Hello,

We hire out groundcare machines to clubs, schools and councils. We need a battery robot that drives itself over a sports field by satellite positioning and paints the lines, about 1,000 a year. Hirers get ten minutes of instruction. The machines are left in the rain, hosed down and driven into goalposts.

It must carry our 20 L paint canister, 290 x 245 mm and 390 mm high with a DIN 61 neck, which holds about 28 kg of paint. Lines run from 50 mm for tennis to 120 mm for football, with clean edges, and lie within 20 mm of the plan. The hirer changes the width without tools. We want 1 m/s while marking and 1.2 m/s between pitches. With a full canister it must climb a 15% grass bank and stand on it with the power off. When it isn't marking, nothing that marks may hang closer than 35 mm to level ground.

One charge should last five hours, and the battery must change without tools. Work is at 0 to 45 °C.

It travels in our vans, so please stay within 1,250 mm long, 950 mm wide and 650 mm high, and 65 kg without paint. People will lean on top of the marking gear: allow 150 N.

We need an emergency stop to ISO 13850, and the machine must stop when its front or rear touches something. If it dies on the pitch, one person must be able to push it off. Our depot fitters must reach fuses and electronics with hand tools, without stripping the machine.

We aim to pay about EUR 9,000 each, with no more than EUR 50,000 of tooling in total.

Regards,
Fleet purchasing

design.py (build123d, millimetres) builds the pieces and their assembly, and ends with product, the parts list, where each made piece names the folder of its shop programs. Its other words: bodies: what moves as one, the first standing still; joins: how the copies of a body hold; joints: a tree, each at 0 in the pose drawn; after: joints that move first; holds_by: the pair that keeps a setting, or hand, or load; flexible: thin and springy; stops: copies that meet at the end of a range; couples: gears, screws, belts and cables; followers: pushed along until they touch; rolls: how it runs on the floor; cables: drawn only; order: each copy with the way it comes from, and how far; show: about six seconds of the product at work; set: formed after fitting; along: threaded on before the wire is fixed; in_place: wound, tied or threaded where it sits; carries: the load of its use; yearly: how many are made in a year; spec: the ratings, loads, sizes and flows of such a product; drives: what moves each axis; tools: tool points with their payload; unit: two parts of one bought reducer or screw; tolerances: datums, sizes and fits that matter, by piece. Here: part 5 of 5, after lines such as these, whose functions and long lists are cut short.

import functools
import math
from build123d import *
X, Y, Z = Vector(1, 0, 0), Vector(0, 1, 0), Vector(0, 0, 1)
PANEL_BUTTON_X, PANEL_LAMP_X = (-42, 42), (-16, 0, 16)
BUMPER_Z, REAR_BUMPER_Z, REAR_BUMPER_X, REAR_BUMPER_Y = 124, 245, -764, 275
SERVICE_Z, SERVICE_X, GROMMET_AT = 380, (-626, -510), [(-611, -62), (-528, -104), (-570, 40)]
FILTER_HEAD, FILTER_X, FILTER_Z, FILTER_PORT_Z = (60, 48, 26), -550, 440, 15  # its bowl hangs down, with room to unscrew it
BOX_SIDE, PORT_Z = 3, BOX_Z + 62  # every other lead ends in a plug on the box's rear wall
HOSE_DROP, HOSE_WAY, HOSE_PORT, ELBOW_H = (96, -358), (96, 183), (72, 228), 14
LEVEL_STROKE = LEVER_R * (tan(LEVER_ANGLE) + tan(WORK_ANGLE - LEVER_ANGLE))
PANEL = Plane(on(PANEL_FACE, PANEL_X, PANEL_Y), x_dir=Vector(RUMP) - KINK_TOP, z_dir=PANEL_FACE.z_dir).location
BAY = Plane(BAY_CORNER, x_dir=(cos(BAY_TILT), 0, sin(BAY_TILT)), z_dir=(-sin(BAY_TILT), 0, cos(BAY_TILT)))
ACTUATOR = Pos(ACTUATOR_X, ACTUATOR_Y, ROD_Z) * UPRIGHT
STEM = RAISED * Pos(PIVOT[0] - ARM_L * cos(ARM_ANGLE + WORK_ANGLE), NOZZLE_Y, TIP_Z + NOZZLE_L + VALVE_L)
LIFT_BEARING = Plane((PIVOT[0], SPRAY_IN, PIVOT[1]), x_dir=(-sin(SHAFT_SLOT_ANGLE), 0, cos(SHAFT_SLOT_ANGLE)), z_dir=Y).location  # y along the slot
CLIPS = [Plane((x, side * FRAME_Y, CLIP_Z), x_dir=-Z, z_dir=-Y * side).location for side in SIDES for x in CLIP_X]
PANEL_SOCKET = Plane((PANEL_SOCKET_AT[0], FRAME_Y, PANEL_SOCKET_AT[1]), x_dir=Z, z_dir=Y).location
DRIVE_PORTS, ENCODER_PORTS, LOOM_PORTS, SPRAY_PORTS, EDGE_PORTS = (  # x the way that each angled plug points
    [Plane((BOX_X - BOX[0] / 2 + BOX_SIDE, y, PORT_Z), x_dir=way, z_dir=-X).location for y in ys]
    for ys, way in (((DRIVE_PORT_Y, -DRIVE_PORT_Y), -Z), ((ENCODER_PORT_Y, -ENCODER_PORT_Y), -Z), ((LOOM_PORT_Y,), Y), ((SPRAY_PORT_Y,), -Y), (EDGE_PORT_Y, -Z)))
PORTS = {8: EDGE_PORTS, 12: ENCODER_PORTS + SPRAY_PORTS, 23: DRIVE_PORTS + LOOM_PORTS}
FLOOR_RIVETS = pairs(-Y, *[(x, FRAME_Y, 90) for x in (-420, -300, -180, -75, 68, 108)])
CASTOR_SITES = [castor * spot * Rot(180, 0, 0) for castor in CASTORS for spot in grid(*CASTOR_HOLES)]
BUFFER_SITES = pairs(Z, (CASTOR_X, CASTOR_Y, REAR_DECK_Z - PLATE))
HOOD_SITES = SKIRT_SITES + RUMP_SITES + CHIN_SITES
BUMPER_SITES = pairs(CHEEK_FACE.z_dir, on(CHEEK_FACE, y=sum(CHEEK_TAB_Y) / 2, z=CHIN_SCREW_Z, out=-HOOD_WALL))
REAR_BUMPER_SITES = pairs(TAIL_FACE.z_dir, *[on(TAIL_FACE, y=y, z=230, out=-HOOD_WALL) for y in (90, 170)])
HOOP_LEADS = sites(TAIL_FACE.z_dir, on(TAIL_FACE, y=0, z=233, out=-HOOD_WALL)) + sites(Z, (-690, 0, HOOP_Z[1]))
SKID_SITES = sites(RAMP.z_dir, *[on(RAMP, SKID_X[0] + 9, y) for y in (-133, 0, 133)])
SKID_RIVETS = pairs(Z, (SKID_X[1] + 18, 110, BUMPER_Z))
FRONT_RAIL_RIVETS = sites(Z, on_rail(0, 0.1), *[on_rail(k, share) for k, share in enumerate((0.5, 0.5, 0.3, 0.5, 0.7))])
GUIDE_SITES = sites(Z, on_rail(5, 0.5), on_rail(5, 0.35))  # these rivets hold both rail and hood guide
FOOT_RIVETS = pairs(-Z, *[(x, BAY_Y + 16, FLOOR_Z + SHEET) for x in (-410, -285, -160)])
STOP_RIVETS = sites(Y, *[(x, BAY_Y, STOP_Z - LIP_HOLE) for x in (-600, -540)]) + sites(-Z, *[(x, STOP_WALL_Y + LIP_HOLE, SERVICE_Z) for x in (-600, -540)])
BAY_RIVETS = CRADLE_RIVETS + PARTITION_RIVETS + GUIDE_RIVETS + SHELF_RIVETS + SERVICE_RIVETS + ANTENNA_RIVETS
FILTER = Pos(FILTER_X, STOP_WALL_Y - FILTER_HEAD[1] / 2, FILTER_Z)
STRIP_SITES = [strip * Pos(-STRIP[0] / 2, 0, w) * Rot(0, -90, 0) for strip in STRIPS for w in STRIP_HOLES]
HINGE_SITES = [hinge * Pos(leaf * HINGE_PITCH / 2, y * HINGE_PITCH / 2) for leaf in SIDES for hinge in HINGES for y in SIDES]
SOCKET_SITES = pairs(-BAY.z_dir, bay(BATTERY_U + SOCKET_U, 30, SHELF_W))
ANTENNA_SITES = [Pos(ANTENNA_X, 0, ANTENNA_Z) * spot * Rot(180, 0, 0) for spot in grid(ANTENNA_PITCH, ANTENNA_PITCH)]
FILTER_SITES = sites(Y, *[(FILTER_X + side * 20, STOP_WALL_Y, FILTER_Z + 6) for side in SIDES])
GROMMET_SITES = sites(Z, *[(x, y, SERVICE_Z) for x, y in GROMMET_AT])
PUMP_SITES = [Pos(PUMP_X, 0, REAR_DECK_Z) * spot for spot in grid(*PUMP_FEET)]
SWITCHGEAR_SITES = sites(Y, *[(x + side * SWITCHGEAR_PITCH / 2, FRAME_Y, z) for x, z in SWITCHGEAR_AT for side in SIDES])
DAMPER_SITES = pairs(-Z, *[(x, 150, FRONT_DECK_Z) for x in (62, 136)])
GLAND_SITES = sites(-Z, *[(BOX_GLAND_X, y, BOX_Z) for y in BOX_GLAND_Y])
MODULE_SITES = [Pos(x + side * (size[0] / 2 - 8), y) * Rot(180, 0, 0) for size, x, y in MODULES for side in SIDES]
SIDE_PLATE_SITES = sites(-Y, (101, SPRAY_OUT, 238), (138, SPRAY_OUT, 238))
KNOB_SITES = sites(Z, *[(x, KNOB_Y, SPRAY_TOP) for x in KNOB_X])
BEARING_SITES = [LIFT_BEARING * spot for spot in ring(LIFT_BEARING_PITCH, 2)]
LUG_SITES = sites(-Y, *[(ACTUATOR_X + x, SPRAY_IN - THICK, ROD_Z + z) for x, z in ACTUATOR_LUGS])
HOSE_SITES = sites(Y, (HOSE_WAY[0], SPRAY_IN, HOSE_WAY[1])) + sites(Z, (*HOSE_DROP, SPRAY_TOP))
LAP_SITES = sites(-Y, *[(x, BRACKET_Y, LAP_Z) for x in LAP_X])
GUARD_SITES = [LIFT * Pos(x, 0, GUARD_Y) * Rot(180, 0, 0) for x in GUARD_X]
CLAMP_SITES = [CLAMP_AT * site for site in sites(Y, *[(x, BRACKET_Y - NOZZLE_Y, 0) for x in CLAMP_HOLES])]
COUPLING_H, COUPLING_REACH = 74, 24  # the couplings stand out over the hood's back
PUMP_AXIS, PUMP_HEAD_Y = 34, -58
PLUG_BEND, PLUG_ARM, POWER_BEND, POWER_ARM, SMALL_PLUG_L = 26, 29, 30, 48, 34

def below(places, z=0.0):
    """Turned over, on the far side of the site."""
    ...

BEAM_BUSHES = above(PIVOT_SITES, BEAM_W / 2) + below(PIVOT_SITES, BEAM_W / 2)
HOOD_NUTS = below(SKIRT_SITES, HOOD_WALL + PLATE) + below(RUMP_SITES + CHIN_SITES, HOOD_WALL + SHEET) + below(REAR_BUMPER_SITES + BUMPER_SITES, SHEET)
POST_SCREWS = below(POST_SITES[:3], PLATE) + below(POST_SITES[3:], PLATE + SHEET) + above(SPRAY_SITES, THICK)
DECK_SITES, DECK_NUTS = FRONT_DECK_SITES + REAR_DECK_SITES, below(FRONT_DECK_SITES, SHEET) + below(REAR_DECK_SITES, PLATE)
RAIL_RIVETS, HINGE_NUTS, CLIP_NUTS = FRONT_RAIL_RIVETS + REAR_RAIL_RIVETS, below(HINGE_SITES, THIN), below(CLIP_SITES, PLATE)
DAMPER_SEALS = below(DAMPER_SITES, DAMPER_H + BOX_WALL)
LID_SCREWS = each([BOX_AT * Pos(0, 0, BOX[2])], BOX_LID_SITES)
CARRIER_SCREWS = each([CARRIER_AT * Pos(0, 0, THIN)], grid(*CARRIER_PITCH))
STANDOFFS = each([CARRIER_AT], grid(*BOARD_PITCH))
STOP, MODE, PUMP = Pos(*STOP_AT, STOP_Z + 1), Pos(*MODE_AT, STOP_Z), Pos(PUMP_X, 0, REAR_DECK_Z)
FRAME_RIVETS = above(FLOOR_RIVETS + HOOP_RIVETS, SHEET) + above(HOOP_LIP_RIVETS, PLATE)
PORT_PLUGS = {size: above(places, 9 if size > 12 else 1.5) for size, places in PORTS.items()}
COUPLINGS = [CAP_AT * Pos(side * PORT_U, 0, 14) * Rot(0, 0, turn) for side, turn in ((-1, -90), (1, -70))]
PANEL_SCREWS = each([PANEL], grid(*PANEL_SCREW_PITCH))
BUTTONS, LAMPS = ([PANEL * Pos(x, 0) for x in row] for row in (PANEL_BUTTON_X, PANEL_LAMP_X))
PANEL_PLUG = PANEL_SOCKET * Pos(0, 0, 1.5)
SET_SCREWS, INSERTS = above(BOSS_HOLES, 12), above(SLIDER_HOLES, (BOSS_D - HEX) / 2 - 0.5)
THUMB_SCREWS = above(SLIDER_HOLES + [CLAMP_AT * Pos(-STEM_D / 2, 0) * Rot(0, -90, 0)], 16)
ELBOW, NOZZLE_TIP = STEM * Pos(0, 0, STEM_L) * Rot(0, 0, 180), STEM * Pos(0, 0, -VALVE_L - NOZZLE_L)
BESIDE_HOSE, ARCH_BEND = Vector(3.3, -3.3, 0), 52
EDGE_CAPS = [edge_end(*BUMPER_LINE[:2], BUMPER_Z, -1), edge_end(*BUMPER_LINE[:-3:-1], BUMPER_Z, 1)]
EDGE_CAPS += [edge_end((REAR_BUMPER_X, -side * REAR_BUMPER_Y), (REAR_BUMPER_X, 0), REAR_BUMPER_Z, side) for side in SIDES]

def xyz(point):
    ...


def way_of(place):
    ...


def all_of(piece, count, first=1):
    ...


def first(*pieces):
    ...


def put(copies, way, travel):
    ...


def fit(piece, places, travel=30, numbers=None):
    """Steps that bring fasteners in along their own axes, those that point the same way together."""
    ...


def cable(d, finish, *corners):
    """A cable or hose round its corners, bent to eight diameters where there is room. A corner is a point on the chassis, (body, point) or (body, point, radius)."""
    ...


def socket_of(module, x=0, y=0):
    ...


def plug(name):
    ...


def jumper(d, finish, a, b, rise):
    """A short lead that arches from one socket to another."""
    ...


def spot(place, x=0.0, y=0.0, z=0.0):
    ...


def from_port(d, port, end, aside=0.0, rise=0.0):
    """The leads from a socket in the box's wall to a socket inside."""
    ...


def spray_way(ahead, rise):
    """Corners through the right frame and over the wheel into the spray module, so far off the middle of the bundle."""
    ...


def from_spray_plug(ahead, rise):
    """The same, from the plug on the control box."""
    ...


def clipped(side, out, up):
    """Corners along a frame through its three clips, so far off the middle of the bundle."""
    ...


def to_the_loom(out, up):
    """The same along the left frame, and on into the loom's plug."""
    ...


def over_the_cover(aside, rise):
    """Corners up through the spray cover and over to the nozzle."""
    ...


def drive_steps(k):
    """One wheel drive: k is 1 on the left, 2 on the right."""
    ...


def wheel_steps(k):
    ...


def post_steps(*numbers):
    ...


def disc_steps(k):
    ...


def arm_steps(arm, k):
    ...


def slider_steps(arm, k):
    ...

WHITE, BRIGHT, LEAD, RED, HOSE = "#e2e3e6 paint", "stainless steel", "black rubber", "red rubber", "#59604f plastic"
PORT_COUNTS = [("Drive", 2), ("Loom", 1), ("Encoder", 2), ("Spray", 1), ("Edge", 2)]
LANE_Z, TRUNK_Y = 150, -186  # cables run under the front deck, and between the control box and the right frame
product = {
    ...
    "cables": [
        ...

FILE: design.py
        jumper(3, LEAD, spot(MODE, 10, -10, -45), spot(STOP, 6, 12, -47), -22),
        cable(4, LEAD, spot(PANEL_SOCKET, z=-13), spot(PANEL_SOCKET, z=-34), (-480, 170, 262), *to_the_loom(0, 2.4)),
        from_port(3, LOOM_PORTS[0], plug("pump"), 4), from_port(3, LOOM_PORTS[0], plug("stop"), 1.3, -6), from_port(3, LOOM_PORTS[0], plug("panel"), -1.3, -3), from_port(3, LOOM_PORTS[0], plug("mode"), -4, 5),
        # The panel's lead is 1.1 m long and lies in a loop on the left sill, so that the hood is set aside before it is unplugged
        cable(4, LEAD, spot(BUTTONS[1], z=-26), spot(BUTTONS[1], z=-50), (-190, 226, 340), (-170, 240, 90), (-410, 240, 90), (-410, 236, 340), spot(PANEL_PLUG, 70, 0, PLUG_BEND), spot(PANEL_PLUG, PLUG_ARM, 0, PLUG_BEND)),
        *[cable(2, LEAD, spot(PANEL, a + 1, 0, -20), spot(PANEL, a + 1, 0, -38), spot(PANEL, b - 1, 0, -38), spot(PANEL, b - 1, 0, -20))
          for row in [sorted(PANEL_BUTTON_X + PANEL_LAMP_X)] for a, b in zip(row, row[1:])],
        # The safety edges' M8 plugs pass the holes in the tail hoop before the grommets are pushed in
        cable(4, LEAD, (REAR_BUMPER_X - 3, 0, 238), (-745, 0, 233), (-690, 0, 233), (-690, 0, 274), (-650, -170, 274), (-520, -178, 274), *clipped(-1, 0, 3), (-18, -190, PORT_Z),
              spot(PORT_PLUGS[8][1], z=SMALL_PLUG_L + 20), spot(PORT_PLUGS[8][1], z=SMALL_PLUG_L)),
        cable(4, LEAD, (278, 160, 116), (204, 160, 116), (150, -8, 116), (60, -8, 158), ("chassis", (-24, -8, 158), 14), spot(PORT_PLUGS[8][0], z=SMALL_PLUG_L + 26), spot(PORT_PLUGS[8][0], z=SMALL_PLUG_L)),
        from_port(2, EDGE_PORTS[0], plug("front edge"), 0, -10), from_port(2, EDGE_PORTS[1], plug("rear edge"), 0, -10),
        cable(3, LEAD, *from_spray_plug(BESIDE_HOSE.X, 2), *over_the_cover(BESIDE_HOSE, 2), ("nozzle", spot(STEM, -42, 0, -10)), ("nozzle", spot(STEM, -17, 0, -10))),
        cable(4, LEAD, *from_spray_plug(-2.2, 3.4), (HOSE_WAY[0] - 2.2, -341, HOSE_WAY[1] + 3.4), spot(ACTUATOR, 16, -38, 28), spot(ACTUATOR, 16, -38), spot(ACTUATOR, 16, -10)),
        from_port(2, SPRAY_PORTS[0], plug("valve"), -2, -7), from_port(3, SPRAY_PORTS[0], plug("actuator"), 2, -4),
        jumper(3, LEAD, plug("left drive"), socket_of(0, -33), 24), jumper(3, LEAD, plug("right drive"), socket_of(1, -33), 24), jumper(3, LEAD, plug("computer"), socket_of(2, -24), 14),
        jumper(3, LEAD, plug("reserve"), socket_of(4), 20), jumper(3, LEAD, socket_of(2, 14), socket_of(3, -12), 18),
        # Paint hoses: lance to filter, filter to pump, the pump's relief back to the canister, and pump to nozzle
        cable(8, HOSE, spot(COUPLINGS[0], 10, 0, COUPLING_H), ("chassis", spot(COUPLINGS[0], -FILTER.position.Y, 0, COUPLING_H), 36), spot(FILTER, 86, 0, FILTER_PORT_Z), spot(FILTER, 16, 0, FILTER_PORT_Z)),
        cable(8, HOSE, spot(FILTER, -16, 0, FILTER_PORT_Z), ("chassis", spot(GROMMET_SITES[0], z=FILTER_Z + FILTER_PORT_Z - SERVICE_Z), 28), spot(GROMMET_SITES[0], z=-18), spot(PUMP, -17, PUMP_HEAD_Y, 80),
              spot(PUMP, -17, PUMP_HEAD_Y, PUMP_AXIS + 20)),
        cable(8, HOSE, spot(PUMP, 17, PUMP_HEAD_Y, PUMP_AXIS + 20), ("chassis", spot(PUMP, 17, PUMP_HEAD_Y, 96), 26), ("chassis", spot(GROMMET_SITES[1], z=-32), 26), spot(GROMMET_SITES[1], z=92), (-410, -104, 472),
              ("chassis", spot(COUPLINGS[1], 58, 0, COUPLING_H), 36), spot(COUPLINGS[1], 10, 0, COUPLING_H)),
        cable(6, HOSE, spot(PUMP, 0, -58, PUMP_AXIS + 10), spot(PUMP, 0, -150, PUMP_AXIS + 10), (-520, -155, 262), *clipped(-1, 0, -2), (-20, TRUNK_Y, HOSE_PORT[1] - 2), *spray_way(0, -2),
              *over_the_cover(Vector(), -2), ("nozzle", spot(ELBOW, 5, 0, ELBOW_H))),
    ],
    "order": [
        {"put": ["Floor pan-1"]}, *fit("Skid nut", below(SKID_SITES), 10),
        {"group": "left frame", "steps": [{"put": ["Left frame-1"]}, *fit("Hood nut", HOOD_NUTS, 10, (1, 2)), *fit("Clip nut", CLIP_NUTS, 10, (1, 2, 3))]},
        {"group": "right frame", "steps": [{"put": ["Right frame-1"]}, *fit("Hood nut", HOOD_NUTS, 10, (3, 4)), *fit("Clip nut", CLIP_NUTS, 10, (4, 5, 6))]},
        put("@left frame", Y, 20), put("@right frame", -Y, 20), *fit("Frame rivet", FLOOR_RIVETS, 20),
        *drive_steps(1), *drive_steps(2),
        put("Contactor-1, Main fuse-1, Logic fuse-1", -Y, 20), *fit("Switchgear screw", SWITCHGEAR_SITES, 20), put("Panel socket-1", -Y, 20), put("Panel socket nut-1", Y, 20),
        *[step for piece in ("Cable clip", "Clip washer", "Clip screw") for step in fit(piece, CLIPS, 20)],
        {"group": "electronics", "steps": [
            {"put": ["Carrier plate-1"]}, *fit("Standoff", below(STANDOFFS), 15), put(all_of("Motor controller", 2) + first("Computer", "RTK receiver", "Buffer battery"), Z, 20),
            *fit("Module screw", MODULE_SITES, 15), put("Control board-1", Z, 30), *fit("Board screw", STANDOFFS, 30)]},
        {"group": "front deck", "steps": [
            {"put": ["Front deck-1"]}, *fit("Deck nut", DECK_NUTS, 10, range(1, 5)), *fit("Hood nut", HOOD_NUTS, 10, (7, 8, 13, 14)),
            put(all_of("Damper", 4), Z, 20), *fit("Lower damper screw", DAMPER_SITES, 15)]},
        *post_steps(3, 4), put("@front deck", Z, 240), *fit("Deck screw", DECK_SITES, 25, range(1, 5)),
        *post_steps(1, 2), put("Frame grommet-1", Y, 15),
        {"group": "control box", "steps": [{"put": ["Control box-1"]}, *fit("Box gland", GLAND_SITES, 40)]},
        put("@control box", Z, 130), *fit("Bonded seal", DAMPER_SEALS, 100), *fit("Upper damper screw", DAMPER_SEALS, 100),
        put("@electronics", Z, 100), *fit("Carrier screw", CARRIER_SCREWS, 90),
        *[{"put": all_of(f"{kind} socket", count), "path": [xyz(X * 22), xyz(Z * 60)]} for kind, count in PORT_COUNTS], *[put(all_of(f"M{size} socket nut", len(places)), -X, 25) for size, places in PORTS.items()],
        put("Control box lid-1", Z, 20), *fit("Lid screw", LID_SCREWS, 20), *[put(all_of(f"{kind} plug", count), -X, 14) for kind, count in PORT_COUNTS],
        *wheel_steps(1), *wheel_steps(2),
        {"group": "castor beam", "steps": [
            {"put": ["Rear beam-1"]}, *fit("Beam bush", BEAM_BUSHES, 20), *[put([f"Castor {part}-{k}" for part in ("plate", "fork", "wheel", "hub")], -Z, 20) for k in (1, 2)],
            *fit("Castor bolt", CASTOR_SITES, 30), *fit("Castor nut", below(CASTOR_SITES), 40)]},
        {"group": "rear axle", "steps": [
            {"put": ["Rear deck-1"]}, *fit("Deck nut", DECK_NUTS, 10, range(5, 9)), *fit("Pump nut", below(PUMP_SITES), 10), put(all_of("Beam buffer", 2), -Z, 60), *fit("Buffer screw", BUFFER_SITES, 20),
            put("Paint pump-1", Z, 20), *fit("Pump screw", PUMP_SITES, 20), put("@castor beam", -Z, 80), put("Pivot pin-1", X, 150), put("Axle washer-3", -X, 10), put("Axle screw-3", -X, 25)]},
        put("@rear axle", -X, 260), *fit("Deck screw", DECK_SITES, 25, range(5, 9)),
        {"group": "tail hoop", "steps": [{"put": ["Tail hoop-1"]}, *fit("Hood nut", HOOD_NUTS, 10, (5, 6, 9, 10, 11, 12)), *fit("Lead grommet", HOOP_LEADS, 15)]},
        put("@tail hoop", -X, 140), *fit("Frame rivet", FRAME_RIVETS, 20, range(13, 21)),
        {"group": "battery shelf", "steps": [{"put": ["Battery shelf-1"]}, put(["Battery socket-1", *all_of("Battery contact", 2)], BAY.z_dir, 30), *fit("Unit screw", SOCKET_SITES, 15)]},
        {"group": "antenna", "steps": [{"put": ["Antenna plate-1"]}, put("Antenna-1", Z, 30), *fit("Antenna screw", ANTENNA_SITES, 30)]},
        {"group": "service deck", "steps": [
            {"put": ["Stop bracket-1"]}, put("Filter head-1", -Y, 20), *fit("Unit screw", SOCKET_SITES + FILTER_SITES, 15, (3, 4)), put("Filter bowl-1", -Z, 30),
            put("Emergency stop plate-1", Z, 10), put(first("Emergency stop body", "Emergency stop head"), Z, 30), put("Emergency stop nut-1", -Z, 30), put("Emergency stop contacts-1", -Z, 30),
            put(first("Mode switch body", "Mode switch handle"), Z, 30), put("Mode switch nut-1", -Z, 30), put("Mode switch contacts-1", -Z, 30),
            put("Service deck-1", -Z, 20), *fit("Bay rivet", BAY_RIVETS + STOP_RIVETS, 20, (len(BAY_RIVETS) + 3, len(BAY_RIVETS) + 4)), put(all_of("Grommet", 3), Z, 15)]},
        {"group": "battery guide", "steps": [{"put": ["Battery guide-1"]}, *fit("Hinge nut", HINGE_NUTS, 10, range(1, 5))]},
        {"group": "bay", "steps": [
            {"put": ["Left bay side-1"]}, put("Bay cradle-1, Bay partition-1", -Y, 20), put("@battery guide", -Y, 260), put("@battery shelf", -Y, 260), put("@antenna", -Y, 260), put("@service deck", -Y, 260),
            put("Right bay side-1", -Y, 20), *fit("Bay rivet", BAY_RIVETS + STOP_RIVETS[:2], 20), put(all_of("Battery strip", 2), BAY.z_dir, 320), *fit("Strip screw", STRIP_SITES, 15)]},
        {"put": ["@bay"], "path": [xyz(Z * 10), xyz(BAY.z_dir * 400)]}, *fit("Foot rivet", SKID_RIVETS + FOOT_RIVETS, 20, range(3, 9)),
        {"group": "panel", "steps": [
            {"put": ["Panel plate-1"]}, put(all_of("Push button", 2) + all_of("Status lamp", 3), way_of(PANEL), 40), put(all_of("Button nut", 2) + all_of("Lamp nut", 3), -way_of(PANEL), 40)]},
        {"group": "hood", "steps": [
            {"put": ["Hood-1"]}, put("@panel", way_of(PANEL), 40), put("Panel bezel-1", way_of(PANEL), 20), *fit("Panel screw", PANEL_SCREWS, 25),
            *fit("Panel washer", below(PANEL_SCREWS), 15), *fit("Panel nut", below(PANEL_SCREWS), 15)]},
        {"group": "front bumper", "steps": [
            {"put": ["Bumper plate-1"]}, put("Nose skid-1", -Z, 20), *fit("Foot rivet", SKID_RIVETS, 20), put(first("Front rail", "Front safety edge"), X, 60),
            *fit("Rail rivet", FRONT_RAIL_RIVETS, 20), put("Hood guide-1", Z, 10), *fit("Guide rivet", GUIDE_SITES, 25), *fit("Edge cap", EDGE_CAPS, 12, (1, 2))]},
        put("@front bumper", X, 120), *fit("Skid screw", SKID_SITES, 15), put("Rear bumper plate-1", -X, 20), *fit("Bumper screw", BUMPER_SITES + REAR_BUMPER_SITES, 15),
        put(first("Rear rail", "Rear safety edge"), -X, 20), *fit("Rail rivet", RAIL_RIVETS, 20, range(7, 11)), *fit("Edge cap", EDGE_CAPS, 12, (3, 4)),
        # In service the hood's eight screws are only slackened, and it lifts off past both bumpers
        put("Panel plug-1", Y, 15), put("@hood", Z, 520), *fit("Hood washer", HOOD_SITES, 10), *fit("Hood screw", HOOD_SITES, 15),
        {"group": "outer arm", "steps": [*arm_steps("Outer arm-1", 1), *disc_steps(1), put("Disc guard-1", -Y, 40), *fit("Guard screw", GUARD_SITES, 20)]},
        {"group": "nozzle arm", "steps": [
            *slider_steps("Nozzle arm-1", 1), put("Nozzle bracket-1", Y, 10), *fit("Lap screw", LAP_SITES, 15), put("Nozzle clamp-1", -Y, 10), *fit("Clamp screw", CLAMP_SITES, 15),
            put("Nozzle stem-1", way_of(STEM), 70), put("Hose fitting-1", way_of(STEM), 15), put("Paint valve-1", -way_of(STEM), 15), put("Spray nozzle-1", -way_of(STEM), 15), *fit("Thumb screw", THUMB_SCREWS, 20, (3,))]},
        {"group": "inner arm", "steps": [*slider_steps("Inner arm-1", 2), *disc_steps(2)]},
        {"group": "lever", "steps": arm_steps("Lift lever-1", 2)},
        {"group": "lift", "steps": [  # one arm after the other goes on to the shaft, and is fastened before the next
            {"put": ["Lift shaft-1"]}, put("@nozzle arm", -Y, 90), *fit("Thumb screw", THUMB_SCREWS, 20, (1,)), put("@inner arm", Y, 110), *fit("Thumb screw", THUMB_SCREWS, 20, (2,)),
            put("@outer arm", -Y, 30), *fit("Set screw", SET_SCREWS, 20, (1,)), put("@lever", Y, 40), *fit("Set screw", SET_SCREWS, 20, (2,)), put("Lift washer-1", -Y, 15)]},
        {"group": "spray module", "steps": [
            {"put": ["Spray frame-1"]}, *fit("Hose grommet", HOSE_SITES, 15), put("Lift bush-1", Y, 10), {"put": ["@lift"], "path": [xyz(Y * 6.5), xyz(Plane(LIFT_BEARING).y_dir * 160)]},
            put("Lift bearing-1", Y, 30), *fit("Lift bearing screw", BEARING_SITES, 15)]},
        put("@spray module", -Y, 260), *fit("Post screw", POST_SCREWS, 25, range(5, 9)),
        {"group": "actuator", "steps": [{"put": first("Lift actuator", "Lift actuator rod")}, put("Clevis pin-1", -Y, 20), put("Clevis clip-1", -X, 10)]},
        *fit("Actuator spacer", LUG_SITES, 20), {"put": ["@actuator"], "path": [xyz(-X * 3.6), xyz(-Y * 8), xyz(-X * 150)]}, *fit("Actuator screw", LUG_SITES, 35),
        put("Spray side plate-1", -Y, 8), *fit("Side plate screw", SIDE_PLATE_SITES, 15), put("Spray cover-1", Z, 140), *fit("Knob", KNOB_SITES, 20),
        {"put": all_of("Cable tie", 2), "in_place": "tied"},
        {"group": "lance", "steps": [{"put": ["Lance head-1"]}, put("Lance-1", -BAY.z_dir, 30), put("Neck gasket-1", -BAY.z_dir, 400), put("Screw ring-1", BAY.z_dir, 40), *[put([coupling], BAY.z_dir, 110) for coupling in all_of("Quick coupling", 2)]]},
        put("Paint canister-1", BAY.z_dir, 500), put("@lance", BAY.z_dir, 420),
        {"group": "battery lid", "steps": [
            {"put": ["Battery lid-1"]}, *fit("Hinge nut", HINGE_NUTS, 10, range(5, 9)), put(first("Lock barrel", "Lock plug"), BAY.z_dir, 25),
            *[put([piece], -BAY.z_dir, 25) for piece in first("Lock nut", "Lock cam", "Battery pad")]]},
        # In use the pack goes in last, through the open lid, and the key turns the cam into its slot; here the lid goes on with the cam turned
        put("Battery-1", BAY.z_dir, 400), {"put": ["@battery lid"], "path": [xyz(BAY.x_dir * 6.3), xyz(BAY.z_dir * 60)]},
        *[{"put": [f"Hinge fixed leaf-{k}", f"Hinge moving leaf-{k}"], "path": [xyz(BAY.x_dir * -20), xyz(BAY.z_dir * 60)]} for k in (1, 2)], *fit("Hinge screw", HINGE_SITES, 60),
    ],
    "show": [
        {"move": {"lift actuator": -LEVEL_STROKE}, "seconds": 1},
        {"move": {"roll": 900, "outer disc": 660, "inner disc": 660}, "seconds": 2.5, "steady": True},
        {"move": {"lift actuator": 0}, "seconds": 1},
        {"move": {"left castor swivel": 80, "right castor swivel": 80}, "seconds": 1.5},
    ],
}
